Hello,

We run FPV flying courses at a dozen sites. We own the craft, and our instructors repair them on the field. Pupils crash every day, so we need a ready-built 5-inch freestyle quadcopter, 400 a year, delivered without batteries.

With propellers on, but no battery or action camera, it must fit a case space of 340 x 300 mm, 100 mm high, and weigh no more than 460 g. Carrying our 210 g battery and a 160 g action camera, it should still pull eight times its flying weight. Flights last a few minutes, with full throttle for seconds at a time. We fly in dry weather, over grass, gravel and dust.

It has to work with what we already stock:
- 6S batteries, 22.2 V nominal and 25.2 V full, with XT60 plugs
- action cameras on two 3 mm fingers, 15 mm across, with an M5 cross screw
- analogue pilot cameras, 19 mm wide, with M2 threads in their sides
- 5.8 GHz video antennas with SMA threads, and 2.4 GHz ELRS handsets
- spare circuit boards on a 30.5 mm square of M3 screws, and spare motors with four M3 threads on a 16 mm circle

The pilot's camera must set to any angle from level to 40 degrees up, and stay there in flight. The video antenna gets caught when craft are pulled out of bags; it should take 30 N rearward at its thread.

When a crash breaks the frame at one corner, an instructor must be able to put it right in 20 minutes with hex keys, without soldering and without stripping the electronics.

We understand that you have the usual workshop for this trade: lathes, mills, routers, a laser, a press brake, several kinds of printer and a board assembly line, with moulders, casters, anodisers, extruders and model-aircraft component dealers within reach.

Regards,
Fleet manager

The designer's answer:

**What eight times its weight means**

The craft may weigh 460 g. I aim at 415 g, so that it flies at 415 + 210 + 160 = 785 g, or 7.7 N. Eight times that is 62 N, or 15.4 N a rotor. I size the structure for 20 N a rotor. Without the action camera, 80 N on 625 g gives 128 m/s², and the battery then presses on the frame with 0.21 × 128 = 27 N. With the camera it is 102 m/s², and the camera weighs 16 N.

A 2207.5 outrunner of 1920 KV gives 0.005 N m an ampere: 0.12 N m at a lasting 24 A and 0.19 N m at 39 A. At 31,300 rpm the peak is 0.19 × 3,278 = 623 W. If the propeller turns 65 % of that into useful flow through a 129 mm disc, the thrust is (0.65 × 623 × √(2 × 1.2 × 0.0131))^⅔ = 17 N. There is no reducer; a flanged M5 lock nut clamps the propeller straight on the motor's bell. Each motor runs on two 684 bearings, and the lower one takes the thrust.

**Four discs in a 300 mm case**

The body needs about 34 mm between the discs, plus room for flexing. With the motors 177 mm apart across the craft, the blades clear the top plate by 7 mm. A square layout at that spacing would be 177 + 129 = 306 mm long, too long for the case. Fore and aft only the discs themselves must clear, so I set 139 mm there, with 10 mm between the tips. The outline becomes 306 x 268 mm.

**A corner that comes out alone**

A frame routed in one piece would be lighter by its joints, but one broken corner would mean moving everything to a new frame. I use four separate arms, 6 mm thick, clamped between a bottom and a middle plate of 2.5 mm. Each arm has one screw of its own. The two other screws that cross its root, and a centre key that locks the four roots together, lie in open slots. With its own screw out and the other two slackened, the arm slides out sideways. The motor's screws come out from below, and it stays on its leads; the lead cover is taped on and peels off. The arm is alike on both faces, so one shape serves all four corners.

The sheet is a real choice. T700 carbon is about seven times as stiff as phenolic laminate, but it conducts, under soldered boards, and it would disturb the receiver's antenna, whose wire lies 5 mm from the middle plate's tail. I take phenolic laminate. Just outside the plates an arm sees 20 N × 70.5 mm on a section 10.3 mm wide: 1,410 / (10.3 × 6²/6) = 23 MPa, against roughly 100 MPa for a good grade. Stiffness is the price. At 8 GPa the tip rises 20 × 75³ / (3 × 8,000 × 171) = 2 mm, and with some 45 g at its end the arm rings near 70 Hz. That will limit how sharply the flight controller can be tuned. The same outlines can be routed in carbon if flying shows that it matters.

Routing suits 400 sets a year: no tooling, and every inside corner takes a cutter's radius. Cup washers spread the eight main screw heads over the laminate, and knurled press nuts give it steel threads.

**The nose, the camera and the top deck**

Whatever passes between the front propellers hits the nose. Two cheeks of 7075 aluminium, 5 mm thick, stand 21 mm apart around the 19 mm camera. Laminate cheeks would need brackets, since a thread tapped into a laminate's edge splits it; the aluminium takes M3 threads in its edges. Silicone dampers fill the 1 mm gap on each side. Their flanges are 1.15 mm thick, so they are squeezed, and their friction holds the tilt. The camera turns from 23° down to 45° up before its back meets a plate. Its screws have a nylon patch, because an adhesive lock could attack the ABS case. Lattice webs close the cage behind, each standing on two tabs and held at the top in a groove in the cheek.

The top plate is 2 mm thick and stands on 23 mm standoffs, which leave 3 mm over the tips of the board stack's screws. It is whole under the battery: 27 N spread over the 82.5 mm pad, on a 54 mm span, gives 119 N mm, or 6 MPa in a 28.4 mm width. A rubber pad and a 15 mm strap hold the pack. The action camera's fork shares the cheeks' four top screws, so its 16 N passes through the top plate into the cheeks.

The fork, four arm guards, chin bumper, tail rails and antenna mast are seven shapes. Seven moulds for 400 sets a year make no sense, so they are printed solid in PA12. It is tough but not soft, so the guards will pass on more shock than a rubbery plastic would. The small standoff sleeves must stretch, so they are moulded in TPE. I also mould the propellers, in polycarbonate, since their blades need a smooth, repeatable section.

**Power, heat and wires**

The XT60 socket sits in the top plate's tail, on two standoffs, so the plug's pull goes into the frame and not into soldered joints. Two 12 AWG leads run forward to a four-channel speed controller with two 330 µF capacitors, which hang through a window in the middle plate. At the lasting torque the propellers turn at 24,900 rpm and need 62 % of the pack's voltage, so 4 × 24 A in the motors is 60 A from the pack, the most that the socket is listed for. A full burst draws 156 A and has to stay within seconds.

The controller has no heat sink. I estimate that it loses 20 W at 24 A a motor. It needs moving air and would overheat at that load on a bench. Both boards ride on grommets on the 30.5 mm pattern. Three motor leads run along each arm under a ribbed cover, and the camera's wires hang in a loop long enough for the whole tilt. The receiver's plug has five ways, so that it can't enter the transmitter's socket, which carries battery voltage.

**Building it up**

The bottom plate lies on a pin jig, which places the arms; the key drops between them, bevel first. The receiver and tail rails follow, then the middle plate with its nuts and tail standoffs, and the screws from below. Next come motors and guards, the speed controller and its soldering, the flight controller, and the transmitter under its tie. The webs are stood in their slots and the finished camera cage is lowered over them. The mast slides over the tail standoffs, and the battery socket's ears keep it down. The top plate, fork, pads and strap close the craft, and the propellers go on last.

**Against the brief**

- Case space: met. 306 x 268 mm, and 84 mm high at the antenna's top, against 340 x 300 x 100 mm.
- Mass: 415 g by estimate against 460 g; to be confirmed on the scales.
- Pull: not shown yet. 4 × 17 / 7.7 = 8.8 times the weight, calculated on a guessed 65 %; to be tested on a thrust stand, together with the socket's heating in seconds at 156 A. Below eight, the propeller or motor must change.
- Flights of a few minutes: not shown. The average current must be measured against the pack's capacity, still to be asked of the buyer.
- Daily crashes: not shown. The arm's 23 MPa covers thrust only; a crash's load on arms and plates has to be worked out before release.
- Grass, gravel and dust: to be tested. The bearings are shielded, but the motors and boards lie open; the boards may need a coating.
- Camera from level to 40°: met, with 45° available. Its hold in flight is to be tested.
- Battery, pilot's camera, antenna, handset, boards and motors: met, by XT60, M2 screws at 19 mm, SMA, ELRS, and M3 on 30.5 and 16 mm.
- Action camera: M5 bore as asked; the printed 3.1 mm slots are to be gauged with 3 mm fingers, and widened if tight.
- Corner repair: no soldering, two hex keys (2 and 2.5 mm) and the electronics left in place, met. The 20 minutes are to be timed.
- 30 N on the antenna: to be tested. The load ends in the tails of the laminate plates, where I expect little margin. Their stress must be calculated first, and the tails thickened if it is too high.

Three weak spots stay open. The springy arms must go to carbon if they spoil the tuning. The controller needs moving air, and a heat sink if it overheats in flight. If the socket's short overload fails its test, the buyer must be asked about larger plugs. There is no fuse either: the flight controller watches voltage and current, and pulling the plug isolates the craft.

Watching alone won't prevent a fire when a propeller jams in the grass or full throttle is held too long, so the controllers need three limits, which aren't in the model yet. The speed controller must cut a stalled motor, and ease all four back as its board heats. The flight controller must bring the pack down to 60 A once a burst has lasted as long as the socket's heating test allows. That time can't be set before the test, so no craft is released until then, and all three limits are still to be tried.

design.py (build123d, millimetres) builds the pieces and their assembly, and ends with product, the parts list, where each made piece names the folder of its shop programs. Its other words: bodies: what moves as one, the first standing still; joins: how the copies of a body hold; joints: a tree, each at 0 in the pose drawn; holds_by: the pair that keeps a setting, or hand, or load; stops: copies that meet at the end of a range; cables: drawn only; order: each copy with the way it comes from, and how far; show: about six seconds of the product at work; in_place: wound, tied or threaded where it sits; carries: the load of its use; yearly: how many are made in a year; spec: the ratings, loads, sizes and flows of such a product; drives: what moves each axis; tools: tool points with their payload; balances: it walks, flies, swims or balances. Part 1 of 2:

FILE: design.py
"""5-inch freestyle FPV quadcopter. The nose points to -y, the craft's left side is +x, the feet stand on z = 0."""
import math

from build123d import *


# ---------------------------------------------------------------- layout and levels
MOTOR_X, MOTOR_Y = 88.5, 69.5
ARM_REACH = math.hypot(MOTOR_X, MOTOR_Y)
ARM_ANGLE = math.degrees(math.atan2(MOTOR_Y, MOTOR_X))
CORNERS = [(-1, 1), (-1, -1), (1, 1), (1, -1)]  # rotors 1 to 4: rear right, front right, rear left, front left
CLOCKWISE = (0, 3)  # rotors 1 and 4, seen from above
BLADE_ANGLES = [32, 19, 36, 25]
SPOKE_ANGLES = [10, 4, 20, 42]
SIDES = (1, -1)

BOTTOM_T, ARM_T, MIDDLE_T, TOP_T, WEB_T = 2.5, 6, 2.5, 2, 2
POST_H = 23
Z_BOTTOM = 5
Z_ARM = Z_BOTTOM + BOTTOM_T
Z_MIDDLE = Z_ARM + ARM_T
Z_DECK = Z_MIDDLE + MIDDLE_T
Z_TOP = Z_DECK + POST_H
Z_ROOF = Z_TOP + TOP_T

M2_CLEAR, M25_CLEAR, M3_CLEAR, M5_CLEAR = 2.2, 2.7, 3.2, 5.3
STACK = (15.25, 15.25)  # 30.5 mm flight stack pattern
SPARE_STACK = (10, 10)  # 20 mm flight stack pattern
ARM_BOLT = (25.5, 20)
POST = (13, 27)
TAIL_POST = (10.25, 75.3)  # XT60E1-M screws, 20.5 apart
CAGE_X, CAGE_FRONT_Y, CAGE_REAR_Y = 13, -70, -35.5
RAIL_SCREW = (11.5, 50.7)
BAY_Y = RAIL_SCREW[1]  # middle of the transmitter bay

EDGE_R, WINDOW_R, RELIEF_R = 1.6, 0.8, 0.8
HUB_EDGE = [(18.5, -28), (23.5, -28), (27.5, -26.5), (32.5, -18.5), (22, -5.5), (22, 5.5), (32.5, 18.5), (27.5, 26.5), (23.5, 28), (18.5, 28)]
BAY_EDGE = [(15.5, 30.5), (15.5, 34.5), (16.5, 37), (16.5, 42), (14.5, 44.5), (14.5, 56.5), (16.5, 59.5), (16.5, 64)]
NOSE_EDGE = [(8, -71.5), (11, -75), (16.5, -75), (16.5, -64), (15.2, -62), (15.2, -58.5), (16.5, -57), (16.5, -50), (15.2, -48.5), (15.2, -42.5), (16.5, -41), (16.5, -30)]
BOTTOM_EDGE = NOSE_EDGE + HUB_EDGE + BAY_EDGE + [(15.5, 69.5), (7.5, 69.5), (4.5, 66)]
MIDDLE_EDGE = [(6, -27), (9.5, -31), (15.5, -31)] + HUB_EDGE + BAY_EDGE + [(15.5, 70), (15.5, 81.5), (8, 82), (5, 78.5)]
TOP_EDGE = [(5, -68), (10, -75), (14, -75), (17, -71.5), (17, -66), (14.2, -61), (14.2, -44), (16.8, -39.5), (16.8, -21.5), (14.2, -18.5),
            (14.2, 19), (16.8, 22), (16.8, 33), (14.2, 36), (14.2, 67), (17.2, 76), (16.5, 80.5), (9, 82.8), (6.5, 81.3)]
NOSE_WINDOW = [(2.2, -60.5), (7, -66), (9.2, -63.5), (4.8, -57.5), (4.8, -51), (2.2, -51)]
NOSE_EYE = [(0, -45), (2.3, -42.5), (2.3, -38), (0, -35.5), (-2.3, -38), (-2.3, -42.5)]
TIE_SLOT, TIE_SLOT_SIZE = (4, -46.5), (3.8, 2)
HUB_WINDOW = [(2.6, 15), (8.7, 21.3), (6.3, 25), (6.3, 27.5), (7.8, 31), (4.8, 34.2), (2.6, 31.5)]
BAY_WINDOW = [(15, 14.8), (11.5, 15), (10, 12.2), (7.5, 11.2), (8, 7.7), (11.5, 7.7), (15, 11.7)]  # about the bay's middle
BAY_VENT = [(2.2, 9.3), (2.2, 5), (4.5, 2.3), (9, 2.3), (9, 4.3), (5.7, 4.5), (4.2, 6.3), (4.2, 9.3)]
TAB_YS, TAB_L, TAB_PLAY = (-53.7, -37.7), 6, 0.2
PRESS_NUT_HOLE = 4.2
MIDDLE_WINDOWS = [(0, 12, 12), (69, 9, 6), (-19, 14, 7)]  # y, width, length
CAN_WINDOW = [(9, 15.8), (9, 26), (5, 29.5), (5, 33.8)]  # narrow at the back, where the tail bends
TOP_WINDOW = [(3, -58.5), (6, -55.5), (6, -48.5), (3, -45.5)]  # under the fork; the plate is whole under the battery
CSK_D = 6  # DIN 7991 M3 head

# ---------------------------------------------------------------- arm; the root in the frame's x and y, shank and pad along and across the arm
ARM_ROOT = [(30, 30), (24, 28), (18.5, 28), (15.3, 30.8), (9.4, 30.8), (9.4, STACK[1]), (2.1, STACK[1]), (2.1, 0.1), (22, 0.1), (22, 5.5), (32.5, 18.5)]  # its inner end
ARM_SHANK = [(50, 4.9), (72, 6), (80, 4.2)]
ARM_PAD = [(-17, -4.2), (-11, -10.6), (-8, -11.5), (-3, -9.3), (3, -10.6), (8, -10.2), (21.8, 6.2), (15.5, 10), (8, 8.8), (3, 11), (-3, 9.6), (-8, 12), (-11, 10.8), (-17, 4.2)]
PAD_WINDOW = [(18.5, 6.2), (9.5, 5.5), (10.3, -3.3)]
PAD_WINDOW_R, PAD_BORE = 1.05, 6.5
MOTOR_BOLT_R = 8  # 4 x M3 on a 16 mm circle
KEY_SPINE, KEY_PRONG, KEY_W, KEY_R, KEY_LEAD_IN = (4, 22), (11, 5), 3.2, 1.05, 0.5
ROOT_SLOT, ROOT_FLARE = 3.4, 1

# ---------------------------------------------------------------- camera cage; outlines in the frame's y and z
CHEEK_T, CHEEK_BEVEL, CHEEK_R = 5, 0.7, 1.3
CHEEK_X = CAGE_X - CHEEK_T / 2
CHEEK_BACK, CHEEK_HEEL = -31.4, 31
CHEEK_EDGE = [(CHEEK_BACK, Z_TOP), (-76.3, Z_TOP), (-85.7, 27), (-85.7, 18), (-78.7, Z_ARM), (-63.5, Z_ARM), (-40, CHEEK_HEEL), (CHEEK_BACK, CHEEK_HEEL)]
CHEEK_DIP = [(-40, Z_TOP), (-44, Z_TOP - 1.2), (-62, Z_TOP - 1.2), (-66, Z_TOP)]  # a slit under the top plate, between its screws
GROOVE_DEEP, GROOVE_END_Y, GROOVE_END_R = 1.2, -36.5, 4  # under the heel, for the web's top edge
CAMERA_WINDOW = [(-75.7, 34.5), (-81.5, 27), (-81.5, 19.5), (-76.8, 12), (-67.5, 12), (-60.3, 31), (-62.5, 34.5)]
CHEEK_WINDOWS = [[(-60.2, 26.5), (-66.3, 10.3), (-63.3, 10.3), (-53, 20.8)], [(-38.3, 35.7), (-59.5, 35.7), (-58, 27.7), (-51.5, 22.3)]]
NOSE_RELIEF_Y, NOSE_RELIEF = -83, 2.2
DAMPER_GAPS = [[(-74.5, 38), (-84, 38), (-84, 27.5), (-78.5, 28.5), (-74.5, 31.5)], [(-73.5, 9), (-73.5, 14), (-79, 20.5), (-84, 20.5), (-84, 9)]]
DAMPER_SLOTS = [(-70.5, 16.3, -35), (-64.7, 31, -15), (-76.8, 24.3, -50)]  # y, z, slant
DAMPER_SLOT, DAMPER_PLUG, DAMPER_FLANGE, DAMPER_LIP = (4.4, 2), 2, 1.15, 0.9
DAMPER_RECESS, DAMPER_RECESS_DEEP = (6.4, 4), 0.6
WEB_WINDOWS = [[(-56.5, 10.3), (-46.5, 10.3), (-51.3, 15.5)], [(-44.5, 10.3), (-34.5, 10.3), (-39.5, 15.5)], [(-50.6, 17.5), (-45.5, 12), (-40.3, 17.5)],
               [(-38, 16.5), (-33.4, 12), (-33.4, 21)], [(-48, 19.3), (-37.6, 19.3), (-42.8, 24.7)], [(-41.8, 25.8), (-36.8, 20.8), (-36.8, 30.5)]]
WEB_SLOT, WEB_SLOT_SIZE = (-34.1, 25.3), (7, 1.8)
PIVOT_Y, PIVOT_Z, CAMERA_TILT = -70.5, 24.5, 25
CAMERA_W, CAMERA_FRONT, CAMERA_BACK = 19, 2.5, 14.5  # 19 mm micro camera with M2 side threads
LENS_D, LENS_FRONT, GLASS_D, LOCK_RING, LOCK_RING_TEETH = 14, 12.3, 8.4, (5.6, 7.2), 48
# The camera tilts until its back meets the bottom plate or the top plate.
CAMERA_UP, CAMERA_DOWN = (math.degrees(math.asin(room / math.hypot(CAMERA_BACK, CAMERA_W / 2)) - math.atan2(CAMERA_W / 2, CAMERA_BACK)) for room in (PIVOT_Z - Z_ARM, Z_TOP - PIVOT_Z))

# ---------------------------------------------------------------- printed parts
FIT, LEAD_IN, SOFT_EDGE, SOFT_CORNER = 0.2, 0.3, 0.8, 3
GUARD_WALL, GUARD_FLOOR, GUARD_RIM, GUARD_MOUTH, GUARD_SEAT, GUARD_EDGE = 1.6, 4, 5.3, -16.3, 1, 1.1
# Two opposite screws pass through the guard and clamp the motor on the arm itself, at 0.6 N m; the other two hold the guard, at 0.15 N m.
MOTOR_SCREW_ANGLES, GUARD_SCREW_ANGLES = (45, 225), (135, 315)
GUARD_RAMP_FROM, GUARD_LIP = -5, 1.2
FOOT_AT, FOOT_D, FOOT_TIP_D, HEAD_ROOM = (11, 0.5), 9, 4.5, 6.2
BUMPER_EDGE = [(7.5, -73.3), (10.5, -77), (15.5, -77), (19.5, -73.3), (20.7, -70), (20.7, -65), (18, -61.7), (12, -62.8), (7.5, -66.3), (4, -63)]
BUMPER_FLOOR, BUMPER_RIM, BUMPER_SEAT = 3.8, 3.6, 1.4
FORK_EDGE = [(5, -67), (10, -74.4), (14, -74.4), (16.7, -71), (16.7, -66), (13.5, -61), (13.5, -44.5), (16.7, -39.5), (16.7, -34), (14, -31), (10, -31), (4, -37.5)]
FORK_BASE, FORK_PLINTH, FORK_Y, FORK_Z, PRONG_R = 2, 2.6, -52.8, 9.5, 7.2
PLINTH_LOW, PLINTH_HIGH = [(4.2, 13.6), (9, 16), (12.8, 12.3)], [(3.4, 11), (7.2, 12.2), (10, 9.6)]  # a quarter, about the fork's middle
PRONG_T, PRONG_GAP, PRONG_OUTER, PRONG_SLOPE, FINGER_R = 3, 3.1, 4.2, 18, 7.5  # action camera mount: M5, for fingers 3 thick and 15 across
FORK_BOSSES, FORK_NUT_AF, FORK_NUT_DEEP = (0.7, 1.8), 8.3, 3.4
RIBS_AF, RIB_R = 7.8, 0.7  # crush ribs for an ISO 4032 M5 nut, 8 across flats
SLEEVE_SIZE, SLEEVE_H, SLEEVE_CORNER, SLEEVE_GRIP, SLEEVE_DRAFT = (7.8, 8.6), 8.5, 1.8, 0.4, 0.6
RAIL_EDGE = [(7, 35), (9.5, 32), (14.5, 32)] + BAY_EDGE[2:] + [(16, 70), (16, 83), (13.4, 83), (13.4, 70), (7, 65)]
RAIL_PILOT, RAIL_HOLES, RAIL_HOLE_D = 1.7, (10, 12.75), 2  # spare 20 and 25.5 mm transmitter patterns
RAIL_BOSS_H = 1.2
LOOP_Y, LOOP_R, LOOP_X, LOOP_T, LOOP_EYE = 83, 4.7, 13.4, 2.6, 1.5
LOOP_Z = Z_MIDDLE - LOOP_R
TAIL_POST_H = 19
MAST_SOCKET, MAST_SOCKET_R = (8.4, 9.6), 2.6
MAST_Y, MAST_Z, MAST_LEAN, MAST_HEAD, MAST_HEAD_T = 103.5, 55, 17, 12.2, 3
LEG_FOOT, LEG_FOOT_AT, LEG_TOP, LEG_TOP_X = (5.6, 17.4), (11.5, 78.2), (4.6, 11.4), 3.3
SMA_D, SMA_AF, SMA_HEXAGON_H, SMA_NUT_H, SMA_WASHER_H = 6.35, 8, 2, 1.8, 1  # SMA, 1/4-36
SMA_TAIL, SMA_TAIL_D, SMA_SLEEVE_L, COAX_D = 8, 3, 6, 1.8

# ---------------------------------------------------------------- small frame parts
POST_AF, POST_THREAD, POST_BORE = 5, 7, 8.3
NECK_D, NECK_L = 4.5, 4  # the tail standoffs pass the battery socket's body
COARSE_PITCH = {2.5: 0.45, 3: 0.5}
WASHER_D, WASHER_H, WASHER_CUP, WASHER_SEAT, WASHER_BEVEL = 9, 2.4, 6.2, 1, 0.6
NOTCHES, NOTCH_D, NOTCH_AT, NOTCH_DEEP = 6, 2.5, 5, 0.8
COVER_FROM, COVER_L = 42, 51
COVER_SECTION = [(4.8, 0), (4.8, 1.6), (3.4, 3.8)]
COVER_CHANNEL = [(3.4, 0), (3.4, 1.5), (2.7, 2.7)]
COVER_GROOVES, COVER_PITCH, COVER_GROOVE = 5, 1.15, 0.25
PAD_EDGE = [(11.2, -22.5), (11.2, 20.5), (9.6, 22.5), (9.6, 33), (11.2, 35), (11.2, 60)]
PAD_T, PAD_R, PAD_BORDER, TREAD_PITCH, TREAD_W, TREAD_DEEP = 1.5, 5, 1.2, 2.4, 0.6, 0.3
BELLY_PAD, BELLY_T = 12.5, 1

# ---------------------------------------------------------------- motor 2207.5, from its mounting face
LUG_D, LUG_H, BASE_HUB_D, BASE_HUB_H, TUBE_D, TUBE_TOP = 5.6, 3.4, 12, 4.4, 10.6, 15
BEARING_BORE, BEARING_D, BEARING_W, RACE_D = 4, 9, 4, 5.6  # 684ZZ
BEARING_ZS = (1.6, TUBE_TOP - BEARING_W)
STATOR_D, STATOR_H, STATOR_Z, SLOTS = 22, 7.5, 6.3, 12
YOKE_D, TOOTH_W, SHOE_T, SLOT_MOUTH = 12.6, 1.7, 0.7, 1.3
COIL_IN, COIL_OUT, COIL_HEAD = 6.5, 10, 1.6
POLES, AIR_GAP, MAGNET_T, MAGNET_H, MAGNET_ARC = 14, 0.2, 1.7, 8, 21
RING_ID = STATOR_D + 2 * (AIR_GAP + MAGNET_T)
BELL_D, RING_Z, RING_TOP, SEAT_D, SEAT_Z = 28.4, 4.4, 16.2, 11, 19.3
SPOKE_PAIRS, SPOKE_W, SPOKE_GAP, SPOKE_T = 5, 0.9, 1.3, 1.3
SHAFT_D, SHAFT_TOP, SHAFT_HOLLOW, COLLAR_H = 5, 34.5, 2, 0.5

# ---------------------------------------------------------------- propeller, 129 mm x 100 mm pitch
HUB_D, HUB_H, HUB_BORE, HUB_DRAFT, BLADES = 13.2, 7, 5.05, 0.08, 3  # for an M5 propeller shaft
HUB_POCKET_D, HUB_POCKET_AT, HUB_POCKET_DEEP = 1.8, 4.5, 5  # one between each two blades
# radius, leading edge across and up, trailing edge across and up, thickness, camber, least wall; the outer blade is thick enough to fill
BLADE_ROWS = [(5.6, 4.8, 4.6, -4.8, 2.2, 5.4, 0, 3.6), (6.6, 4.7, 4.7, -4.7, 2.1, 5.1, 0, 3.3), (7.2, 4.2, 4.9, -4.2, 1.9, 4.2, 0.1, 2.3), (8.5, 4, 5.2, -4.1, 1.6, 3.7, 0.2, 1.8),
              (10.5, 4.3, 5.7, -4.5, 1.2, 3.3, 0.3, 1.4), (13.5, 5, 6.5, -5.3, 0.9, 2.7, 0.5, 1.2), (19, 6.5, 7.4, -6.5, 0.5, 2, 0.7, 1.1), (27, 7.3, 7.7, -7, 0.6, 1.6, 0.7, 1.05),
              (36, 7.1, 7.2, -6.7, 1.5, 1.3, 0.6, 1), (46, 6.2, 6.5, -5.9, 2.4, 1.2, 0.5, 0.95), (54, 5.2, 5.9, -5, 3, 1.1, 0.4, 0.95), (59, 4.2, 5.4, -4.4, 3.2, 1.05, 0.3, 0.95),
              (62, 3.3, 5.1, -4.1, 3.4, 1, 0.2, 0.95), (63.6, 1.8, 4.7, -3.8, 3.5, 1, 0.1, 0.95), (64.4, -0.6, 4.2, -3.3, 3.6, 0.95, 0.1, 0.95)]
# From the round nose to the thin trailing edge: share of the chord, of the least wall, and of the rest of the thickness.
AEROFOIL = [(0, 0, 0), (0.006, 0.45, 0.1), (0.025, 0.8, 0.25), (0.08, 1, 0.55), (0.3, 1, 1), (0.55, 1, 0.8), (0.75, 1, 0.4), (0.92, 1, 0), (1, 0.32, 0)]
BLADE_BUTT, BLEND_L = 3, 6  # the blade starts inside the hub, and flares into it over this length
NUT_FLANGE, NUT_AF, NUT_H = 11, 8, 6.6

# ---------------------------------------------------------------- electrics
PACK_VOLTS, MOTOR_AMPS = 25.2, 24  # a full 6S pack; a motor's lasting current
BOARD_T, BOARD_HOLE, BOARD_R = 1.6, 4, 1
GROMMET_D, GROMMET_LOW, GROMMET_HIGH = 6, 4.4, 1
GROMMET_H = GROMMET_LOW + BOARD_T + GROMMET_HIGH
PRESS_NUT_D, PRESS_NUT_H, PRESS_NUT_SHANK = 5.6, 1.5, 1.5
Z_GROMMET = Z_DECK + PRESS_NUT_H
Z_ESC = Z_GROMMET + GROMMET_LOW
Z_FC = Z_ESC + GROMMET_H
ESC_EDGE = [(18, -20), (20, -18), (20, -14.5), (22, -13), (22, 13), (20, 14.5), (20, 18), (18, 20), (9.4, 20), (9.4, 28.8)]
FC_EDGE = [(10, -18), (12, -19), (17.3, -19), (19, -17.3), (19, -12), (17.3, -10), (17.3, 10), (19, 12), (19, 17.3), (17.3, 19), (12, 19), (10, 18)]
MOTOR_PAD_X, MOTOR_PAD_YS = 20, (2, 6, 10)
BATTERY_PAD, BATTERY_HOLE, CAN_AT = (4.7, 26.4), 2.8, (4.4, 20.5)
CAN_D, CAN_H = 8, 11.5
HARNESS_X, CAMERA_PLUG_X, REAR_PLUG_X, PLUG_H, PLUG_PITCH = -3.5, 6.5, 6.5, 1.5, 1  # JST SH sockets
FC_MOUTH, ESC_MOUTH = 18, 20
VTX_SIZE, VTX_Y, VTX_LOW, VTX_BOARD, VTX_FINS, TAPE_T = (24, 40, 10.5), 50.2, 3.9, 0.8, 1, 1
TIE_Y, TIE_W, TIE_T = 46, 2.5, 1
RX_SIZE, RX_Y = (11, 16, 3), 57
XT_BODY, XT_EARS, XT_WALL, XT_PROUD, XT_PIN_X, XT_PIN_D, XT_CUP = (15.6, 8.2), 27, 0.7, 0.3, 3.6, 3.5, 4.5  # XT60E1-M
XT_DEEP, XT_FLOOR, XT_PLAY = 8, 2, 0.15  # for the XT60 plug's nose, 7.7 long
Z_SOCKET = Z_DECK + TAIL_POST_H
Z_SOCKET_BASE = Z_ROOF + XT_PROUD - XT_DEEP - XT_FLOOR
LEAD_D, SHRINK_FROM, SHRINK_WALL = 4.3, (57, 34), 0.25  # 12 AWG; its shrink tube's front end in y and z
SHRINK_BEND = (TAIL_POST[1], 27.2)  # where the lead is soldered across the socket's cup
DIPOLE_L, DIPOLE_D, DIPOLE_BLOCK, DIPOLE_COLLAR = 56, 1.1, (15.5, 4, 3.2), (1.2, 4.6, 3.8)
DIPOLE_SLEEVE = 1.8  # thicker where the printed eyes grip it
CAP_D, CAP_NECK_D, CAP_FROM, CAP_SHOULDER, CAP_TOP = 16.6, 11.3, 10.8, 16, 28
# The strap's middle line in the frame's x and z: from the buckle round the top plate's lower edges, over the pack's place, and through the buckle back onto itself.
STRAP_W, STRAP_T, BUCKLE_WIRE, BUCKLE_BARS = 15, 2, 1.6, ((27, 43), (32, 49))
Z_STRAP = Z_TOP - STRAP_T / 2
STRAP_LOOP, STRAP_LOOP_BENDS = [(14.5, Z_STRAP), (-14.6, Z_STRAP), (-26.5, 48), (-28, 65), (3, 83), (23, 67)], [1.2, 1.2, 14, 14, 20, 30]
STRAP_TAIL, STRAP_TAIL_BENDS = [(33.5, 56), (24, 68.5), (3.2, 85), (-27.5, 67.5)], [12, 30, 22]

LOW = (Align.CENTER, Align.CENTER, Align.MIN)
HIGH = (Align.CENTER, Align.CENTER, Align.MAX)


# ================================================================ sketch helpers
def both(half):
    """The whole outline of a half that runs along +x."""
    return half + [(-x, y) for x, y in reversed(half)]


def pair(point):
    return [(s * point[0], point[1]) for s in SIDES]


def four(point):
    return [(sx * point[0], sy * point[1]) for sx, sy in CORNERS]


def flipped(points, sx=1, sy=1, dy=0):
    return [(sx * x, sy * y + dy) for x, y in points]


def on_arm(along, across):
    """A place on the rear left arm, in the frame's x and y."""
    c, s = MOTOR_X / ARM_REACH, MOTOR_Y / ARM_REACH
    return along * c - across * s, along * s + across * c


def shape(points, radius=0):
    """A face through the points, with its corners rounded."""
    area = sum(a[0] * b[1] - a[1] * b[0] for a, b in zip(points, points[1:] + points[:1]))
    with BuildSketch(mode=Mode.PRIVATE) as sketch:
        Polygon(*(points if area > 0 else points[::-1]), align=None)
        if radius:
            fillet(sketch.vertices(), radius)
    return sketch.sketch


def hexagon(across_flats, rotation=0):
    return RegularPolygon(across_flats / 2, 6, major_radius=False, rotation=rotation)


def turned(profile):
    """A body of revolution about z, from (radius, z) points."""
    with BuildPart(mode=Mode.PRIVATE) as body:
        with BuildSketch(Plane.XZ):
            add(shape(profile))
        revolve(axis=Axis.Z)
    return body.part


def ring(outer, inner, low, high):
    return turned([(inner / 2, low), (outer / 2, low), (outer / 2, high), (inner / 2, high)])


def other_hand(part, plane):
    with BuildPart() as piece:
        add(mirror(part, plane, mode=Mode.PRIVATE))
    return piece.part


def drill(places, diameter):
    with Locations(*places):
        Circle(diameter / 2, mode=Mode.SUBTRACT)


def make_bottom_plate():
    with BuildPart() as plate:
        with BuildSketch():
            add(shape(both(BOTTOM_EDGE), EDGE_R))
            add(shape(NOSE_EYE, WINDOW_R), mode=Mode.SUBTRACT)
            for sx in SIDES:
                add(shape(flipped(NOSE_WINDOW, sx), WINDOW_R), mode=Mode.SUBTRACT)
                for sy in SIDES:
                    add(shape(flipped(HUB_WINDOW, sx, sy), WINDOW_R), mode=Mode.SUBTRACT)
                    add(shape(flipped(BAY_WINDOW, sx, sy, BAY_Y), WINDOW_R), mode=Mode.SUBTRACT)
                    add(shape(flipped(BAY_VENT, sx, sy, BAY_Y), WINDOW_R), mode=Mode.SUBTRACT)
            with Locations(*pair(TIE_SLOT)):
                SlotOverall(*TIE_SLOT_SIZE, mode=Mode.SUBTRACT)
            # Slots for the webs' tabs, with a drilled relief in each corner.
            with Locations(*[p for y in TAB_YS for p in pair((CAGE_X, y))]):
                Rectangle(WEB_T + TAB_PLAY, TAB_L + TAB_PLAY, mode=Mode.SUBTRACT)
                with GridLocations(WEB_T - RELIEF_R, TAB_L - RELIEF_R, 2, 2):
                    Circle(RELIEF_R, mode=Mode.SUBTRACT)
            drill(four(STACK) + four(SPARE_STACK) + four(ARM_BOLT) + four(POST) + pair((CAGE_X, CAGE_FRONT_Y)), M3_CLEAR)
            drill(pair(RAIL_SCREW), M2_CLEAR)
        extrude(amount=BOTTOM_T)
    return plate.part


def make_middle_plate():
    with BuildPart() as plate:
        with BuildSketch():
            add(shape(both(MIDDLE_EDGE), EDGE_R))
            add(shape(both(CAN_WINDOW), EDGE_R), mode=Mode.SUBTRACT)
            for y, width, length in MIDDLE_WINDOWS:
                with Locations((0, y)):
                    RectangleRounded(width, length, EDGE_R, mode=Mode.SUBTRACT)
            drill(four(STACK) + four(ARM_BOLT), PRESS_NUT_HOLE)
            drill(four(SPARE_STACK) + four(POST) + pair(TAIL_POST), M3_CLEAR)
        extrude(amount=MIDDLE_T)
    return plate.part


def socket_outline(grow=0):
    """The XT60 shroud: one end square, the other with two corners cut."""
    w, h = XT_BODY[0] / 2 + grow, XT_BODY[1] / 2 + grow
    return shape([(-w, -h), (w - h / 2, -h), (w, -h / 2), (w, h / 2), (w - h / 2, h), (-w, h)], WINDOW_R + grow)


def make_top_plate():
    with BuildPart() as plate:
        with BuildSketch():
            add(shape(both(TOP_EDGE), EDGE_R))
            add(shape(both(TOP_WINDOW), EDGE_R), mode=Mode.SUBTRACT)
            with Locations((0, TAIL_POST[1])):
                add(socket_outline(XT_PLAY), mode=Mode.SUBTRACT)
            drill(pair((CAGE_X, CAGE_FRONT_Y)) + pair((CAGE_X, CAGE_REAR_Y)), M3_CLEAR)
            drill(pair(TAIL_POST), M25_CLEAR)
        extrude(amount=TOP_T)
        with Locations(*[(x, y, TOP_T) for x, y in four(POST)]):
            CounterSinkHole(M3_CLEAR / 2, CSK_D / 2, counter_sink_angle=90)
    return plate.part


def make_arm():
    """One arm serves all four corners: two of them lie face down. For a repair, with its own screw out, it slides sideways off the key and the two slackened screws beside it."""
    pad = [(ARM_REACH + a, b) for a, b in ARM_PAD]
    shank = [on_arm(a, -b) for a, b in ARM_SHANK] + [on_arm(*p) for p in pad] + [on_arm(a, b) for a, b in reversed(ARM_SHANK)]
    with BuildPart() as arm:
        with BuildSketch():
            add(shape(ARM_ROOT + shank, EDGE_R))
            for x, y in (KEY_PRONG, STACK, POST):
                with Locations((0, y)):
                    SlotCenterToCenter(2 * x, ROOT_SLOT, mode=Mode.SUBTRACT)
            with Locations((KEY_SPINE[0] / 2, KEY_PRONG[1])):
                RegularPolygon(ROOT_SLOT / 2 + ROOT_FLARE, 4, mode=Mode.SUBTRACT)
            drill([SPARE_STACK, ARM_BOLT], M3_CLEAR)
            with Locations(Pos(MOTOR_X, MOTOR_Y) * Rot(0, 0, ARM_ANGLE)):
                Circle(PAD_BORE / 2, mode=Mode.SUBTRACT)
                add(shape(PAD_WINDOW, PAD_WINDOW_R), mode=Mode.SUBTRACT)
                with PolarLocations(MOTOR_BOLT_R, 4, 45):
                    Circle(M3_CLEAR / 2, mode=Mode.SUBTRACT)
        extrude(amount=ARM_T / 2, both=True)
    return arm.part


def make_centre_key():
    """A spine with four prongs, which lock the arm roots against each other; it drops between them bevel first"""
    with BuildPart() as key:
        with BuildSketch() as plan:
            RectangleRounded(*KEY_SPINE, KEY_R)
            with Locations(*[(0, side * KEY_PRONG[1]) for side in SIDES]):
                SlotCenterToCenter(2 * KEY_PRONG[0], KEY_W)
            fillet([v for v in plan.vertices() if abs(v.X) < KEY_SPINE[0] and abs(v.Y) < KEY_PRONG[1] + KEY_W], KEY_R)
        extrude(amount=ARM_T)
        chamfer(key.edges().group_by(Axis.Z)[-1], KEY_LEAD_IN)
    return key.part


def make_web():
    """Stands on two tabs in the bottom plate; its top edge rises into the groove under the cheek's heel."""
    heel, toe, top = CHEEK_EDGE[6], CHEEK_EDGE[5], CHEEK_HEEL + GROOVE_DEEP
    with BuildPart() as web:
        with BuildSketch() as side:
            add(shape([(toe[0] + TAB_PLAY, Z_ARM), (CHEEK_BACK, Z_ARM), (CHEEK_BACK, top), (GROOVE_END_Y + 2 * TAB_PLAY, top), (heel[0] - TAB_PLAY, CHEEK_HEEL - 2 * TAB_PLAY)]))
            fillet(side.vertices().sort_by(Axis.X)[:3], WINDOW_R)
            with Locations(*[(y, Z_ARM) for y in TAB_YS]):
                Rectangle(TAB_L, BOTTOM_T, align=(Align.CENTER, Align.MAX))
                with GridLocations(TAB_L + 2 * RELIEF_R, 0, 2, 1):
                    Circle(RELIEF_R, mode=Mode.SUBTRACT)
            for window in WEB_WINDOWS:
                add(shape(window, WINDOW_R), mode=Mode.SUBTRACT)
            with Locations(WEB_SLOT):
                SlotOverall(*WEB_SLOT_SIZE, rotation=90, mode=Mode.SUBTRACT)
        extrude(amount=WEB_T)
    return web.part


# ================================================================ camera cage
# The cheek's tapped holes: where each enters the edge, which way it runs, and the depth of the bar that it passes.
CHEEK_TAPS = [(CAGE_FRONT_Y, Z_TOP, -1, Z_TOP - CAMERA_WINDOW[0][1]), (CAGE_REAR_Y, Z_TOP, -1, Z_TOP - CHEEK_HEEL), (CAGE_FRONT_Y, Z_ARM, 1, CAMERA_WINDOW[3][1] - Z_ARM)]


def cheek_side():
    with BuildSketch(mode=Mode.PRIVATE) as side:
        add(shape(CHEEK_EDGE[:1] + CHEEK_DIP + CHEEK_EDGE[1:], CHEEK_R))
        for window in [CAMERA_WINDOW] + CHEEK_WINDOWS:
            add(shape(window, CHEEK_R), mode=Mode.SUBTRACT)
    return side.sketch


def make_left_cheek():
    with BuildPart() as cheek:
        extrude(cheek_side(), CHEEK_T)
        outside = cheek.faces().sort_by(Axis.Z)[-1]
        chamfer(outside.outer_wire().edges(), CHEEK_BEVEL)
        # The nose is thinned from the inside, to keep it out of the camera's view.
        with BuildSketch(Plane.XZ):
            tip = CHEEK_EDGE[2][0] - 1
            add(shape([(tip, 0), (NOSE_RELIEF_Y + NOSE_RELIEF, 0), (NOSE_RELIEF_Y, NOSE_RELIEF), (tip, NOSE_RELIEF)]))
        extrude(amount=-Z_TOP, mode=Mode.SUBTRACT)
        with BuildSketch(Plane.XY.offset(CHEEK_T / 2)), Locations((CHEEK_BACK, CHEEK_HEEL + GROOVE_DEEP - GROOVE_END_R)):
            SlotCenterToCenter(2 * (CHEEK_BACK - GROOVE_END_Y), 2 * GROOVE_END_R)
        extrude(amount=(WEB_T + TAB_PLAY) / 2, both=True, mode=Mode.SUBTRACT)
        for y, z, way, depth in CHEEK_TAPS:
            with Locations(Plane((y, z, CHEEK_T / 2), z_dir=(0, way, 0))):
                Cylinder(3 / 2, depth + 0.5, align=LOW, mode=Mode.SUBTRACT)
    return cheek.part


def make_right_cheek():
    return other_hand(make_left_cheek(), Plane.XY)


def damper_outline(grow):
    with BuildSketch(mode=Mode.PRIVATE) as side:
        add(shape(CAMERA_WINDOW, CHEEK_R))
        if grow:
            offset(amount=grow)
        for gap in DAMPER_GAPS:
            add(shape(gap, CHEEK_R), mode=Mode.SUBTRACT)
    return side.sketch


def make_left_damper():
    """Fills the cheek's window; its flange lies between cheek and camera, and the camera's screw squeezes it."""
    with BuildPart() as damper:
        extrude(damper_outline(0), DAMPER_PLUG)
        extrude(damper_outline(DAMPER_LIP), -DAMPER_FLANGE)
        with BuildSketch():
            with Locations((PIVOT_Y, PIVOT_Z)):
                Circle(M2_CLEAR / 2)
            for y, z, slant in DAMPER_SLOTS:
                with Locations((y, z)):
                    SlotOverall(*DAMPER_SLOT, rotation=slant)
        extrude(amount=CHEEK_T, both=True, mode=Mode.SUBTRACT)
        with BuildSketch(Plane.XY.offset(DAMPER_PLUG)):
            for y, z, slant in DAMPER_SLOTS:
                with Locations((y, z)):
                    SlotOverall(*DAMPER_RECESS, rotation=slant)
        extrude(amount=-DAMPER_RECESS_DEEP, mode=Mode.SUBTRACT)
    return damper.part


def make_right_damper():
    return other_hand(make_left_damper(), Plane.XY)


# ================================================================ printed parts
def pad_outline(grow):
    """The arm's motor pad, grown all round and cut off where the shank leaves it."""
    with BuildSketch(mode=Mode.PRIVATE) as plan:
        add(shape([(GUARD_MOUTH - 6, ARM_PAD[0][1])] + ARM_PAD + [(GUARD_MOUTH - 6, ARM_PAD[-1][1])], EDGE_R))
        offset(amount=grow)
    return plan.sketch


def make_guard_a():
    """Shoe round the motor pad, for the rear left and front right arms; z = 0 is the arm's underside."""
    with BuildPart() as guard:
        with BuildSketch(Plane.XY.offset(-GUARD_FLOOR)):
            add(pad_outline(GUARD_WALL))
        extrude(amount=GUARD_FLOOR + GUARD_RIM)
        chamfer(guard.edges().group_by(Axis.Z)[0], GUARD_EDGE)
        fillet(guard.edges().group_by(Axis.Z)[-1], SOFT_EDGE)
        extrude(pad_outline(FIT), ARM_T, mode=Mode.SUBTRACT)
        split(bisect_by=Plane.YZ.offset(GUARD_MOUTH))
        # The sole rises toward the shank, so that it skids.
        split(bisect_by=Plane((GUARD_RAMP_FROM, 0, -GUARD_FLOOR), z_dir=(GUARD_FLOOR - GUARD_LIP, 0, GUARD_RAMP_FROM - GUARD_MOUTH)))
        with Locations((*FOOT_AT, -Z_ARM)):
            Cone(FOOT_TIP_D / 2, FOOT_D / 2, Z_ARM - GUARD_FLOOR, align=LOW)
        with PolarLocations(MOTOR_BOLT_R, 2, MOTOR_SCREW_ANGLES[0]):
            Cylinder(HEAD_ROOM / 2, Z_ARM, align=HIGH, mode=Mode.SUBTRACT)
        with PolarLocations(MOTOR_BOLT_R, 2, GUARD_SCREW_ANGLES[0]):
            Cylinder(M3_CLEAR / 2 + FIT / 2, GUARD_SEAT, align=HIGH, mode=Mode.SUBTRACT)
            with Locations((0, 0, -GUARD_SEAT)):
                Cylinder(HEAD_ROOM / 2, Z_ARM, align=HIGH, mode=Mode.SUBTRACT)
    return guard.part


def make_guard_b():
    return other_hand(make_guard_a(), Plane.XZ)


def make_chin_bumper():
    """z = 0 is the bottom plate's underside."""
    with BuildPart() as bumper:
        with BuildSketch(Plane.XY.offset(-BUMPER_FLOOR)):
            add(shape(both(BUMPER_EDGE), SOFT_CORNER))
        extrude(amount=BUMPER_FLOOR + BUMPER_RIM)
        chamfer(bumper.edges().group_by(Axis.Z)[0], GUARD_EDGE)
        fillet(bumper.edges().group_by(Axis.Z)[-1], SOFT_EDGE)
        with BuildSketch():
            add(shape(both(NOSE_EDGE), EDGE_R))
            offset(amount=FIT)
        extrude(amount=BUMPER_RIM, mode=Mode.SUBTRACT)
        with Locations((0, CAGE_FRONT_Y, BOTTOM_T - FIT)):
            Box(2 * (CHEEK_X + CHEEK_T + FIT), POST_H, BUMPER_RIM, align=LOW, mode=Mode.SUBTRACT)
        with Locations(*pair((CAGE_X, CAGE_FRONT_Y))):
            Cylinder(M3_CLEAR / 2 + FIT / 2, BUMPER_SEAT, align=HIGH, mode=Mode.SUBTRACT)
            with Locations((0, 0, -BUMPER_SEAT)):
                Cylinder(HEAD_ROOM / 2, BUMPER_FLOOR, align=HIGH, mode=Mode.SUBTRACT)
    return bumper.part


def prong(thickness):
    """One prong of the fork, about the clamp screw's axis: a round top on flanks that spread into the plinth."""
    slope = math.radians(PRONG_SLOPE)
    shoulder, drop = (PRONG_R * math.cos(slope), PRONG_R * math.sin(slope)), FORK_Z - FORK_BASE - 1
    foot = (shoulder[0] + (shoulder[1] + drop) * math.tan(slope), -drop)
    with BuildPart(mode=Mode.PRIVATE) as part:
        with BuildSketch(Plane.YZ):
            with BuildLine():
                Polyline(shoulder, foot, (-foot[0], foot[1]), (-shoulder[0], shoulder[1]))
                ThreePointArc((-shoulder[0], shoulder[1]), (0, PRONG_R), shoulder)
            make_face()
        extrude(amount=thickness)
        fillet([e for e in part.edges() if e.center().Z > -drop + 0.1 and e.bounding_box().size.X < 0.1], 0.6)
    return part.part


def make_camera_fork():
    plinth_top = FORK_BASE + FORK_PLINTH
    outer = PRONG_T / 2 + PRONG_GAP + PRONG_OUTER
    with BuildPart() as fork:
        with BuildSketch():
            add(shape(both(FORK_EDGE), SOFT_CORNER))
            drill(pair((CAGE_X, CAGE_FRONT_Y)) + pair((CAGE_X, CAGE_REAR_Y)), M3_CLEAR + FIT)
        extrude(amount=FORK_BASE)
        fillet(fork.faces().sort_by(Axis.Z)[-1].outer_wire().edges(), SOFT_EDGE - FIT)
        for z, quarter in ((FORK_BASE, PLINTH_LOW), (plinth_top, PLINTH_HIGH)):
            with BuildSketch(Plane.XY.offset(z)):
                add(shape(both(flipped(quarter, 1, -1, FORK_Y) + flipped(quarter[::-1], 1, 1, FORK_Y)), 1))
        loft(ruled=True)
        for x in (-outer, -PRONG_T / 2, outer - PRONG_OUTER):
            with Locations((x, FORK_Y, FORK_Z)):
                add(prong(PRONG_T if x == -PRONG_T / 2 else PRONG_OUTER))
        # The slots go on down into the plinth, so that the camera's fingers reach the screw and swing.
        for side in SIDES:
            with Locations(Plane((side * (PRONG_T + PRONG_GAP) / 2, FORK_Y, FORK_Z), z_dir=(1, 0, 0))):
                Cylinder(FINGER_R + 2 * FIT, PRONG_GAP, mode=Mode.SUBTRACT)
        # A boss for the clamp screw's head on the left, a thicker one for its nut on the right.
        for side, boss in zip(SIDES, FORK_BOSSES):
            with Locations(Plane((side * outer, FORK_Y, FORK_Z - 0.6), z_dir=(side, 0, 0))):
                Cone(PRONG_R - 0.3, PRONG_R - 1.6, boss, align=LOW)
        with Locations(Plane((0, FORK_Y, FORK_Z), z_dir=(1, 0, 0))):
            Cylinder(M5_CLEAR / 2, 3 * outer, mode=Mode.SUBTRACT)
        with BuildSketch(Plane.YZ.offset(-outer - FORK_BOSSES[1])):
            with Locations((FORK_Y, FORK_Z)):
                hexagon(FORK_NUT_AF, 30)
        extrude(amount=FORK_NUT_DEEP, mode=Mode.SUBTRACT)
        # A rib on each flat rises toward the pocket's floor, and keeps the nut when the screw is out.
        with Locations(Plane((FORK_NUT_DEEP - outer - FORK_BOSSES[1], FORK_Y, FORK_Z), x_dir=(0, 1, 0), z_dir=(-1, 0, 0))), PolarLocations(RIBS_AF / 2 + RIB_R, 6):
            Cone(RIB_R, RIB_R - FIT, FORK_NUT_DEEP - 2 * LEAD_IN, align=LOW)
    return fork.part


def make_post_sleeve():
    """Stretches over its standoff."""
    with BuildPart() as sleeve:
        with BuildSketch() as plan:
            Rectangle(*SLEEVE_SIZE)
            chamfer(plan.vertices(), SLEEVE_CORNER)
        extrude(amount=SLEEVE_H, taper=SLEEVE_DRAFT)
        with BuildSketch():
            hexagon(POST_AF - SLEEVE_GRIP, 30)
        extrude(amount=SLEEVE_H, taper=SLEEVE_DRAFT, mode=Mode.SUBTRACT)
        chamfer(sleeve.faces().sort_by(Axis.Z)[0].inner_wires()[0].edges(), LEAD_IN)
    return sleeve.part


def make_left_rail():
    """Spacer between the plates at the tail, which ends in a loop for the receiver's antenna; z = 0 is its underside."""
    with BuildPart() as rail:
        with BuildSketch():
            add(shape(RAIL_EDGE, WINDOW_R))
        extrude(amount=ARM_T)
        # Two bosses stand in the bottom plate's windows, and keep the rail from turning about its screw.
        with BuildSketch():
            for sy in SIDES:
                add(shape(flipped(BAY_WINDOW, 1, sy, BAY_Y), WINDOW_R))
            offset(amount=-FIT)
        extrude(amount=-RAIL_BOSS_H)
        with BuildSketch():
            with Locations(*[(r, BAY_Y + s * r) for r in RAIL_HOLES for s in SIDES]):
                Circle(RAIL_HOLE_D / 2)
            with Locations(RAIL_SCREW):
                Circle(RAIL_PILOT / 2)
        extrude(amount=ARM_T, both=True, mode=Mode.SUBTRACT)
        with BuildSketch(Plane.YZ.offset(LOOP_X)):
            with Locations((LOOP_Y, LOOP_Z - Z_ARM)):
                Circle(LOOP_R)
        extrude(amount=LOOP_T)
        # The eye squeezes the antenna's soft jacket.
        with BuildSketch(Plane.YZ.offset(LOOP_X)), Locations((LOOP_Y, LOOP_Z - Z_ARM)):
            Circle(LOOP_EYE / 2)
        extrude(amount=LOOP_T, mode=Mode.SUBTRACT)
    return rail.part


def make_right_rail():
    return other_hand(make_left_rail(), Plane.YZ)


def mast_head(z=MAST_Z):
    """The top face of the mast's head, leaning back."""
    return Plane(Pos(0, MAST_Y, z) * Rot(-MAST_LEAN, 0, 0))

def make_antenna_mast():
    """Two sockets over the rear standoffs, and two legs that meet in a head for the SMA bulkhead; z = 0 is its foot."""
    head = mast_head(MAST_Z - Z_DECK)
    with BuildPart() as mast:
        with BuildSketch(head):
            RectangleRounded(MAST_HEAD, MAST_HEAD, 3.5)
        extrude(amount=-MAST_HEAD_T - SMA_HEXAGON_H)
        fillet(mast.faces().sort_by(Axis(head.origin, head.z_dir))[-1].edges(), 0.8)
        with BuildSketch():
            with Locations(*pair(TAIL_POST)):
                RectangleRounded(*MAST_SOCKET, MAST_SOCKET_R)
        extrude(amount=TAIL_POST_H)
        for side in SIDES:
            foot = Plane((side * LEG_FOOT_AT[0], LEG_FOOT_AT[1], LEG_FOOT[1] / 2), x_dir=(1, 0, 0), z_dir=(0, 1, 0))
            with BuildSketch(foot):
                RectangleRounded(*LEG_FOOT, 2)
            with BuildSketch(head.offset(-2)):
                with Locations((side * LEG_TOP_X, 0)):
                    RectangleRounded(*LEG_TOP, 2)
            loft(ruled=True)
        with BuildSketch():
            with Locations(*pair(TAIL_POST)):
                hexagon(POST_AF + 2 * FIT, 30)
        extrude(amount=TAIL_POST_H + 1, mode=Mode.SUBTRACT)
        with BuildSketch():
            with Locations(*pair(TAIL_POST)):
                hexagon(POST_AF + 2 * (FIT + LEAD_IN), 30)
        extrude(amount=2 * LEAD_IN, taper=45, mode=Mode.SUBTRACT)
        with Locations(head):
            Cylinder(SMA_D / 2 + FIT, MAST_HEAD_T, align=HIGH, mode=Mode.SUBTRACT)
        # The jack's hexagon slides up between the legs into a pocket, which keeps it from turning.
        with BuildSketch(head.offset(-MAST_HEAD_T)):
            hexagon(SMA_AF + FIT, 30)
        extrude(amount=-TAIL_POST_H, mode=Mode.SUBTRACT)
        # Room for the battery socket's body
        with BuildSketch(Plane.XY.offset(TAIL_POST_H)), Locations((0, TAIL_POST[1])):
            Rectangle(XT_BODY[0] + 2 * FIT, MAST_SOCKET[1] + FIT)
        extrude(amount=Z_SOCKET_BASE - Z_SOCKET - FIT, mode=Mode.SUBTRACT)
    return mast.part


# ================================================================ small frame parts
def standoff(height, top_thread):
    with BuildPart() as post:
        with BuildSketch():
            hexagon(POST_AF)
        extrude(amount=height)
        for plane, thread in ((Plane.XY, 3), (Plane((0, 0, height), z_dir=(0, 0, -1)), top_thread)):
            core = thread - COARSE_PITCH[thread]
            with Locations(plane):
                add(turned([(0, 0), (thread / 2 + LEAD_IN, 0), (thread / 2, LEAD_IN), (thread / 2, POST_THREAD), (core / 2, POST_THREAD), (core / 2, POST_BORE), (0, POST_BORE)]), mode=Mode.SUBTRACT)
    return post.part


def make_standoff():
    return standoff(POST_H, 3)


def make_tail_standoff():
    """M3 below, M2.5 above for the socket's screws"""
    r, shoulder = NECK_D / 2, TAIL_POST_H - NECK_L
    with BuildPart() as post:
        add(standoff(TAIL_POST_H, 2.5))
        add(turned([(r, TAIL_POST_H), (r, shoulder), (r + 1, shoulder - 1), (r + 1, TAIL_POST_H)]), mode=Mode.SUBTRACT)
    return post.part


def make_cup_washer():
    r = WASHER_D / 2
    with BuildPart() as washer:
        add(turned([(M3_CLEAR / 2, 0), (r, 0), (r, WASHER_H - WASHER_BEVEL), (r - WASHER_BEVEL, WASHER_H), (WASHER_CUP / 2, WASHER_H), (WASHER_CUP / 2, WASHER_SEAT), (M3_CLEAR / 2, WASHER_SEAT)]))
        with Locations((0, 0, WASHER_H)), PolarLocations(NOTCH_AT, NOTCHES):
            Cylinder(NOTCH_D / 2, NOTCH_DEEP, align=HIGH, mode=Mode.SUBTRACT)
    return washer.part


def cover_section():
    """Across and up: a channel for three motor leads, with a grooved back."""
    top = COVER_SECTION[-1][1]
    grooves = [(COVER_PITCH * (k - (COVER_GROOVES - 1) / 2) + dx, top - dz) for k in reversed(range(COVER_GROOVES)) for dx, dz in ((COVER_GROOVE, 0), (0, COVER_GROOVE), (-COVER_GROOVE, 0))]
    return COVER_SECTION + grooves + flipped(COVER_SECTION[::-1], -1) + both(COVER_CHANNEL)[::-1]


def make_lead_cover():
    with BuildPart() as cover:
        with BuildSketch(Plane.YZ):
            add(shape(cover_section()))
        extrude(amount=COVER_L)
    return cover.part


def battery_pad_outline():
    with BuildSketch(mode=Mode.PRIVATE) as plan:
        add(shape(both(PAD_EDGE)))
        ends = plan.vertices().group_by(Axis.Y)
        fillet(ends[0] + ends[-1], PAD_R)
    return plan.sketch


def make_battery_pad():
    middle, length = (PAD_EDGE[0][1] + PAD_EDGE[-1][1]) / 2, PAD_EDGE[-1][1] - PAD_EDGE[0][1]
    with BuildPart() as pad:
        extrude(battery_pad_outline(), PAD_T)
        # A diamond tread stands in a shallow field, inside a plain border.
        with BuildSketch(Plane.XY.offset(PAD_T)):
            add(offset(battery_pad_outline(), -PAD_BORDER, kind=Kind.INTERSECTION, mode=Mode.PRIVATE))
        extrude(amount=-TREAD_DEEP, mode=Mode.SUBTRACT)
        step = TREAD_PITCH * math.sqrt(2)
        rows = int(length / step) - 1
        studs = [(step * (i - (across - 1) / 2), middle + step * (j - (along - 1) / 2), PAD_T) for across, along in ((5, rows), (4, rows + 1)) for i in range(across) for j in range(along)]
        with Locations(*studs):
            Box(TREAD_PITCH - TREAD_W, TREAD_PITCH - TREAD_W, TREAD_DEEP, align=HIGH, rotation=(0, 0, 45))
    return pad.part


def make_belly_pad():
    with BuildPart() as pad:
        with BuildSketch():
            RectangleRounded(BELLY_PAD, BELLY_PAD, 2.5)
        extrude(amount=BELLY_T)
    return pad.part


# ================================================================ propellers
def blade_point(row, back, of_wall=0, of_rest=0):
    """A point of a cambered aerofoil, this share of its chord behind the nose; with no shares of thickness, on its mean line."""
    r, lead, lead_z, trail, trail_z, thick, camber, wall = row
    y = lead + (trail - lead) * back
    mean = lead_z + (trail_z - lead_z) * back + 4 * camber * back * (1 - back)
    # Near the root the sections curve round the hub.
    bow = y * y / HUB_D * math.exp(-((r - HUB_D / 2) / BLEND_L) ** 2) * (r > BLADE_BUTT)
    return Vector(r - bow, y, mean + (of_wall * wall + of_rest * (thick - wall)) / 2)


def blade_rows():
    """The rows with their corners eased, so that the blade runs smoothly from its butt to its tip."""
    between = [tuple(u + (v - u) * t for u, v in zip(a, b)) for a, b in zip(BLADE_ROWS, BLADE_ROWS[1:]) for t in (0.25, 0.75)]
    return [(BLADE_BUTT, *BLADE_ROWS[0][1:]), BLADE_ROWS[0], *between[1:-1], BLADE_ROWS[-1]]


def make_blade():
    round_nose = [(back, -of_wall, -of_rest) for back, of_wall, of_rest in AEROFOIL[:0:-1]] + AEROFOIL
    steps = [math.copysign(math.sqrt(back), of_wall) for back, of_wall, _ in round_nose]
    sections = []
    for row in blade_rows():
        points = [blade_point(row, *station) for station in round_nose]
        sections.append(Wire([Edge.make_spline(points[1:-1], parameters=steps[1:-1]), *Wire.make_polygon(points[-2:] + points[:2], close=False).edges()]))
    return Solid.make_loft(sections)


def make_propeller_ccw():
    blade = make_blade()
    with BuildPart() as pocket:
        Cone(HUB_POCKET_D / 2 - 0.1, HUB_POCKET_D / 2, HUB_POCKET_DEEP, align=HIGH)
        fillet(pocket.edges().group_by(Axis.Z)[0], HUB_POCKET_D / 3)
    with BuildPart() as propeller:
        Cone(HUB_D / 2, HUB_D / 2 - HUB_DRAFT, HUB_H, align=LOW, rotation=(0, 0, 180 / BLADES))
        with PolarLocations(0, BLADES):
            add(blade)
        Cylinder(HUB_BORE / 2, HUB_H, align=LOW, mode=Mode.SUBTRACT)
        Cone(HUB_BORE / 2 + LEAD_IN, HUB_BORE / 2 - LEAD_IN, 2 * LEAD_IN, align=LOW, mode=Mode.SUBTRACT)
        with Locations((0, 0, HUB_H)), PolarLocations(HUB_POCKET_AT, BLADES, 180 / BLADES):
            add(pocket.part, mode=Mode.SUBTRACT)
    return propeller.part


def make_propeller_cw():
    return other_hand(make_propeller_ccw(), Plane.XZ)


# ================================================================ circuit boards
def board(edge, wire_holes=()):
    with BuildPart() as plate:
        with BuildSketch():
            add(shape(both(edge), BOARD_R))
            drill(four(STACK), BOARD_HOLE)
            if wire_holes:
                drill(wire_holes, BATTERY_HOLE)
        extrude(amount=BOARD_T)
    return plate.part


def make_speed_controller():
    return board(ESC_EDGE, pair(BATTERY_PAD))


def make_flight_controller():
    return board(FC_EDGE)


# ================================================================ bought: the motor, part by part
def make_motor_base():
    with BuildPart() as base:
        with BuildSketch():
            with PolarLocations(MOTOR_BOLT_R, 4, 45):
                Circle(LUG_D / 2)
            for angle in (45, -45):
                Rectangle(2 * MOTOR_BOLT_R, LUG_D - 2, rotation=angle)
            with PolarLocations(MOTOR_BOLT_R, 4, 45):
                Circle(3 / 2, mode=Mode.SUBTRACT)
        extrude(amount=LUG_H)
        Cylinder(BASE_HUB_D / 2, BASE_HUB_H, align=LOW)
        Cylinder(TUBE_D / 2 + 0.5, STATOR_Z, align=LOW)
        Cylinder(TUBE_D / 2, TUBE_TOP, align=LOW)
        Cylinder(BEARING_D / 2 - 0.7, TUBE_TOP, align=LOW, mode=Mode.SUBTRACT)
        Cylinder(BEARING_D / 2, BEARING_ZS[0] + BEARING_W, align=LOW, mode=Mode.SUBTRACT)
        with Locations((0, 0, BEARING_ZS[1])):
            Cylinder(BEARING_D / 2, BEARING_W, align=LOW, mode=Mode.SUBTRACT)
    return base.part


def make_stator_core():
    with BuildPart() as core:
        with BuildSketch(Plane.XY.offset(STATOR_Z)):
            Circle(STATOR_D / 2)
            Circle(STATOR_D / 2 - SHOE_T, mode=Mode.SUBTRACT)
            with PolarLocations(STATOR_D / 2, SLOTS, 180 / SLOTS):
                Rectangle(4 * SHOE_T, SLOT_MOUTH, mode=Mode.SUBTRACT)
            with PolarLocations(0, SLOTS // 2, angular_range=180):
                Rectangle(STATOR_D - SHOE_T, TOOTH_W)
            Circle(YOKE_D / 2)
            Circle(TUBE_D / 2, mode=Mode.SUBTRACT)
        extrude(amount=STATOR_H)
    return core.part


def make_winding():
    """Twelve coils, joined by the ring of phase links under them."""
    middle = STATOR_Z + STATOR_H / 2
    with BuildPart() as coil:
        for r in (COIL_IN, COIL_OUT):
            width = 2 * r * math.tan(math.pi / SLOTS) - 0.5
            with BuildSketch(Plane.YZ.offset(r)), Locations((0, middle)):
                RectangleRounded(width, STATOR_H + 2 * COIL_HEAD, width / 2 - 0.2)
        loft()
        with Locations((COIL_IN, 0, middle)):
            Box(STATOR_D, TOOTH_W, STATOR_H, mode=Mode.SUBTRACT)
    with BuildPart() as winding:
        with PolarLocations(0, SLOTS):
            add(coil.part)
        add(ring(2 * COIL_IN + 2.4, 2 * COIL_IN + 0.6, BASE_HUB_H, STATOR_Z - 0.8))
    return winding.part


def make_bearing_outer():
    r, race = BEARING_D / 2, RACE_D / 2 + 0.03
    return turned([(race, 0.3), (r - 0.7, 0.3), (r - 0.7, 0), (r, 0), (r, BEARING_W), (r - 0.7, BEARING_W), (r - 0.7, BEARING_W - 0.3), (race, BEARING_W - 0.3)])


def make_bearing_inner():
    return ring(RACE_D, BEARING_BORE, 0, BEARING_W)


def make_motor_shaft():
    r, low, hollow = SHAFT_D / 2, BEARING_ZS[0], SHAFT_HOLLOW / 2
    return turned([(2.5 / 2, low), (BEARING_BORE / 2, low), (BEARING_BORE / 2, TUBE_TOP), (RACE_D / 2, TUBE_TOP), (RACE_D / 2, TUBE_TOP + COLLAR_H), (r, TUBE_TOP + COLLAR_H),
                   (r, SHAFT_TOP - 0.8), (r - 0.8, SHAFT_TOP), (hollow, SHAFT_TOP), (hollow, low + 5), (2.5 / 2, low + 5)])


def make_shaft_washer():
    return ring(RACE_D, 2.5, BEARING_ZS[0] - 0.5, BEARING_ZS[0])


def make_shaft_screw():
    return button_screw(2.5, 5, 4.7, 1.4, 1.5)


def make_bell_top():
    rim, seat = RING_ID / 2, SEAT_D / 2
    lip = RING_TOP + 0.5
    with BuildPart() as bell:
        add(turned([(seat - 1, SEAT_Z - 0.2), (rim, lip), (rim, lip - SPOKE_T), (seat - 1, SEAT_Z - 0.2 - SPOKE_T)]))
        with BuildSketch():
            with PolarLocations(0, SPOKE_PAIRS), Locations(*[(0, s * (SPOKE_GAP + SPOKE_W) / 2) for s in SIDES]):
                Rectangle(rim, SPOKE_W, align=(Align.MIN, Align.CENTER))
        extrude(amount=SEAT_Z, mode=Mode.INTERSECT)
        add(turned([(rim - 1, RING_TOP - 1.8), (rim, RING_TOP - 1.8), (rim, RING_TOP), (rim + 0.7, RING_TOP), (rim + 0.2, lip), (rim - 0.3, lip), (rim - 1, RING_TOP - 0.4)]))
        add(turned([(SHAFT_D / 2, TUBE_TOP + COLLAR_H), (seat - 2, TUBE_TOP + COLLAR_H), (seat, SEAT_Z - 2.2), (seat, SEAT_Z), (SHAFT_D / 2, SEAT_Z)]))
    return bell.part


def make_flux_ring():
    r = BELL_D / 2
    return turned([(RING_ID / 2, RING_Z), (r - 0.5, RING_Z), (r, RING_Z + 0.8), (r, RING_TOP - 0.5), (r - 0.4, RING_TOP), (RING_ID / 2, RING_TOP)])


def make_magnet():
    with BuildPart() as magnet:
        with BuildSketch(Plane.XZ), Locations((RING_ID / 2 - MAGNET_T / 2, STATOR_Z + STATOR_H / 2)):
            Rectangle(MAGNET_T, MAGNET_H)
        revolve(axis=Axis.Z, revolution_arc=MAGNET_ARC)
    return magnet.part


def make_lead_sleeve():
    """Shrink tube round the three leads where they leave the base."""
    with BuildPart() as sleeve:
        with BuildSketch(Plane.YZ.offset(-MOTOR_BOLT_R)), Locations((0, 1.6)):
            RectangleRounded(6.8, 3.2, 1.2)
            RectangleRounded(6, 2.4, 0.8, mode=Mode.SUBTRACT)
        extrude(amount=COVER_FROM + COVER_L + 0.3 - ARM_REACH + MOTOR_BOLT_R)
        add(make_motor_base(), mode=Mode.SUBTRACT)
    return sleeve.part


# ================================================================ bought: electrics
def make_camera():
    """Looks along -y; the origin lies on its pivot."""
    r = LENS_D / 2
    with BuildPart() as camera:
        with BuildSketch(Plane.XZ.offset(-CAMERA_BACK)):
            RectangleRounded(CAMERA_W, CAMERA_W, 2)
        extrude(amount=CAMERA_BACK + CAMERA_FRONT)
        chamfer(camera.edges().group_by(Axis.Y)[0], 0.6)
        with Locations(Plane.XZ):
            add(turned([(0, CAMERA_FRONT), (r + 0.8, CAMERA_FRONT), (r + 0.5, 5), (r - 1, 5), (r - 1, LOCK_RING[0]), (r + 0.3, LOCK_RING[0]), (r + 0.3, LOCK_RING[1]), (r - 1, LOCK_RING[1]),
                        (r - 1, 8.2), (r, 8.6), (r, LENS_FRONT - 0.4), (r - 0.4, LENS_FRONT), (GLASS_D / 2, LENS_FRONT), (GLASS_D / 2, LENS_FRONT - 1.5), (0, LENS_FRONT - 1.5)]))
        # The lens's lock ring is knurled.
        with Locations(Plane.XZ.offset(LOCK_RING[0])), PolarLocations(r + 0.3, LOCK_RING_TEETH):
            Box(0.45, 0.45, LOCK_RING[1] - LOCK_RING[0], align=LOW, rotation=(0, 0, 45), mode=Mode.SUBTRACT)
        for side in SIDES:
            with Locations(Plane((side * CAMERA_W / 2, 0, 0), z_dir=(-side, 0, 0))):
                Cylinder(2 / 2, 4, align=LOW, mode=Mode.SUBTRACT)
    return camera.part


def make_lens_glass():
    with BuildPart() as glass:
        with BuildSketch(Plane.XZ):
            with BuildLine():
                Polyline((0, 1.3), (0, 0), (GLASS_D / 2, 0), (GLASS_D / 2, 0.5))
                TangentArc((0, 1.3), (GLASS_D / 2, 0.5), tangent=(1, 0))
            make_face()
        revolve(axis=Axis.Z)
    return glass.part


def make_foam_tape():
    with BuildPart() as tape:
        Box(VTX_SIZE[0] - 2, VTX_SIZE[1] - 12, TAPE_T, align=HIGH)
    return tape.part
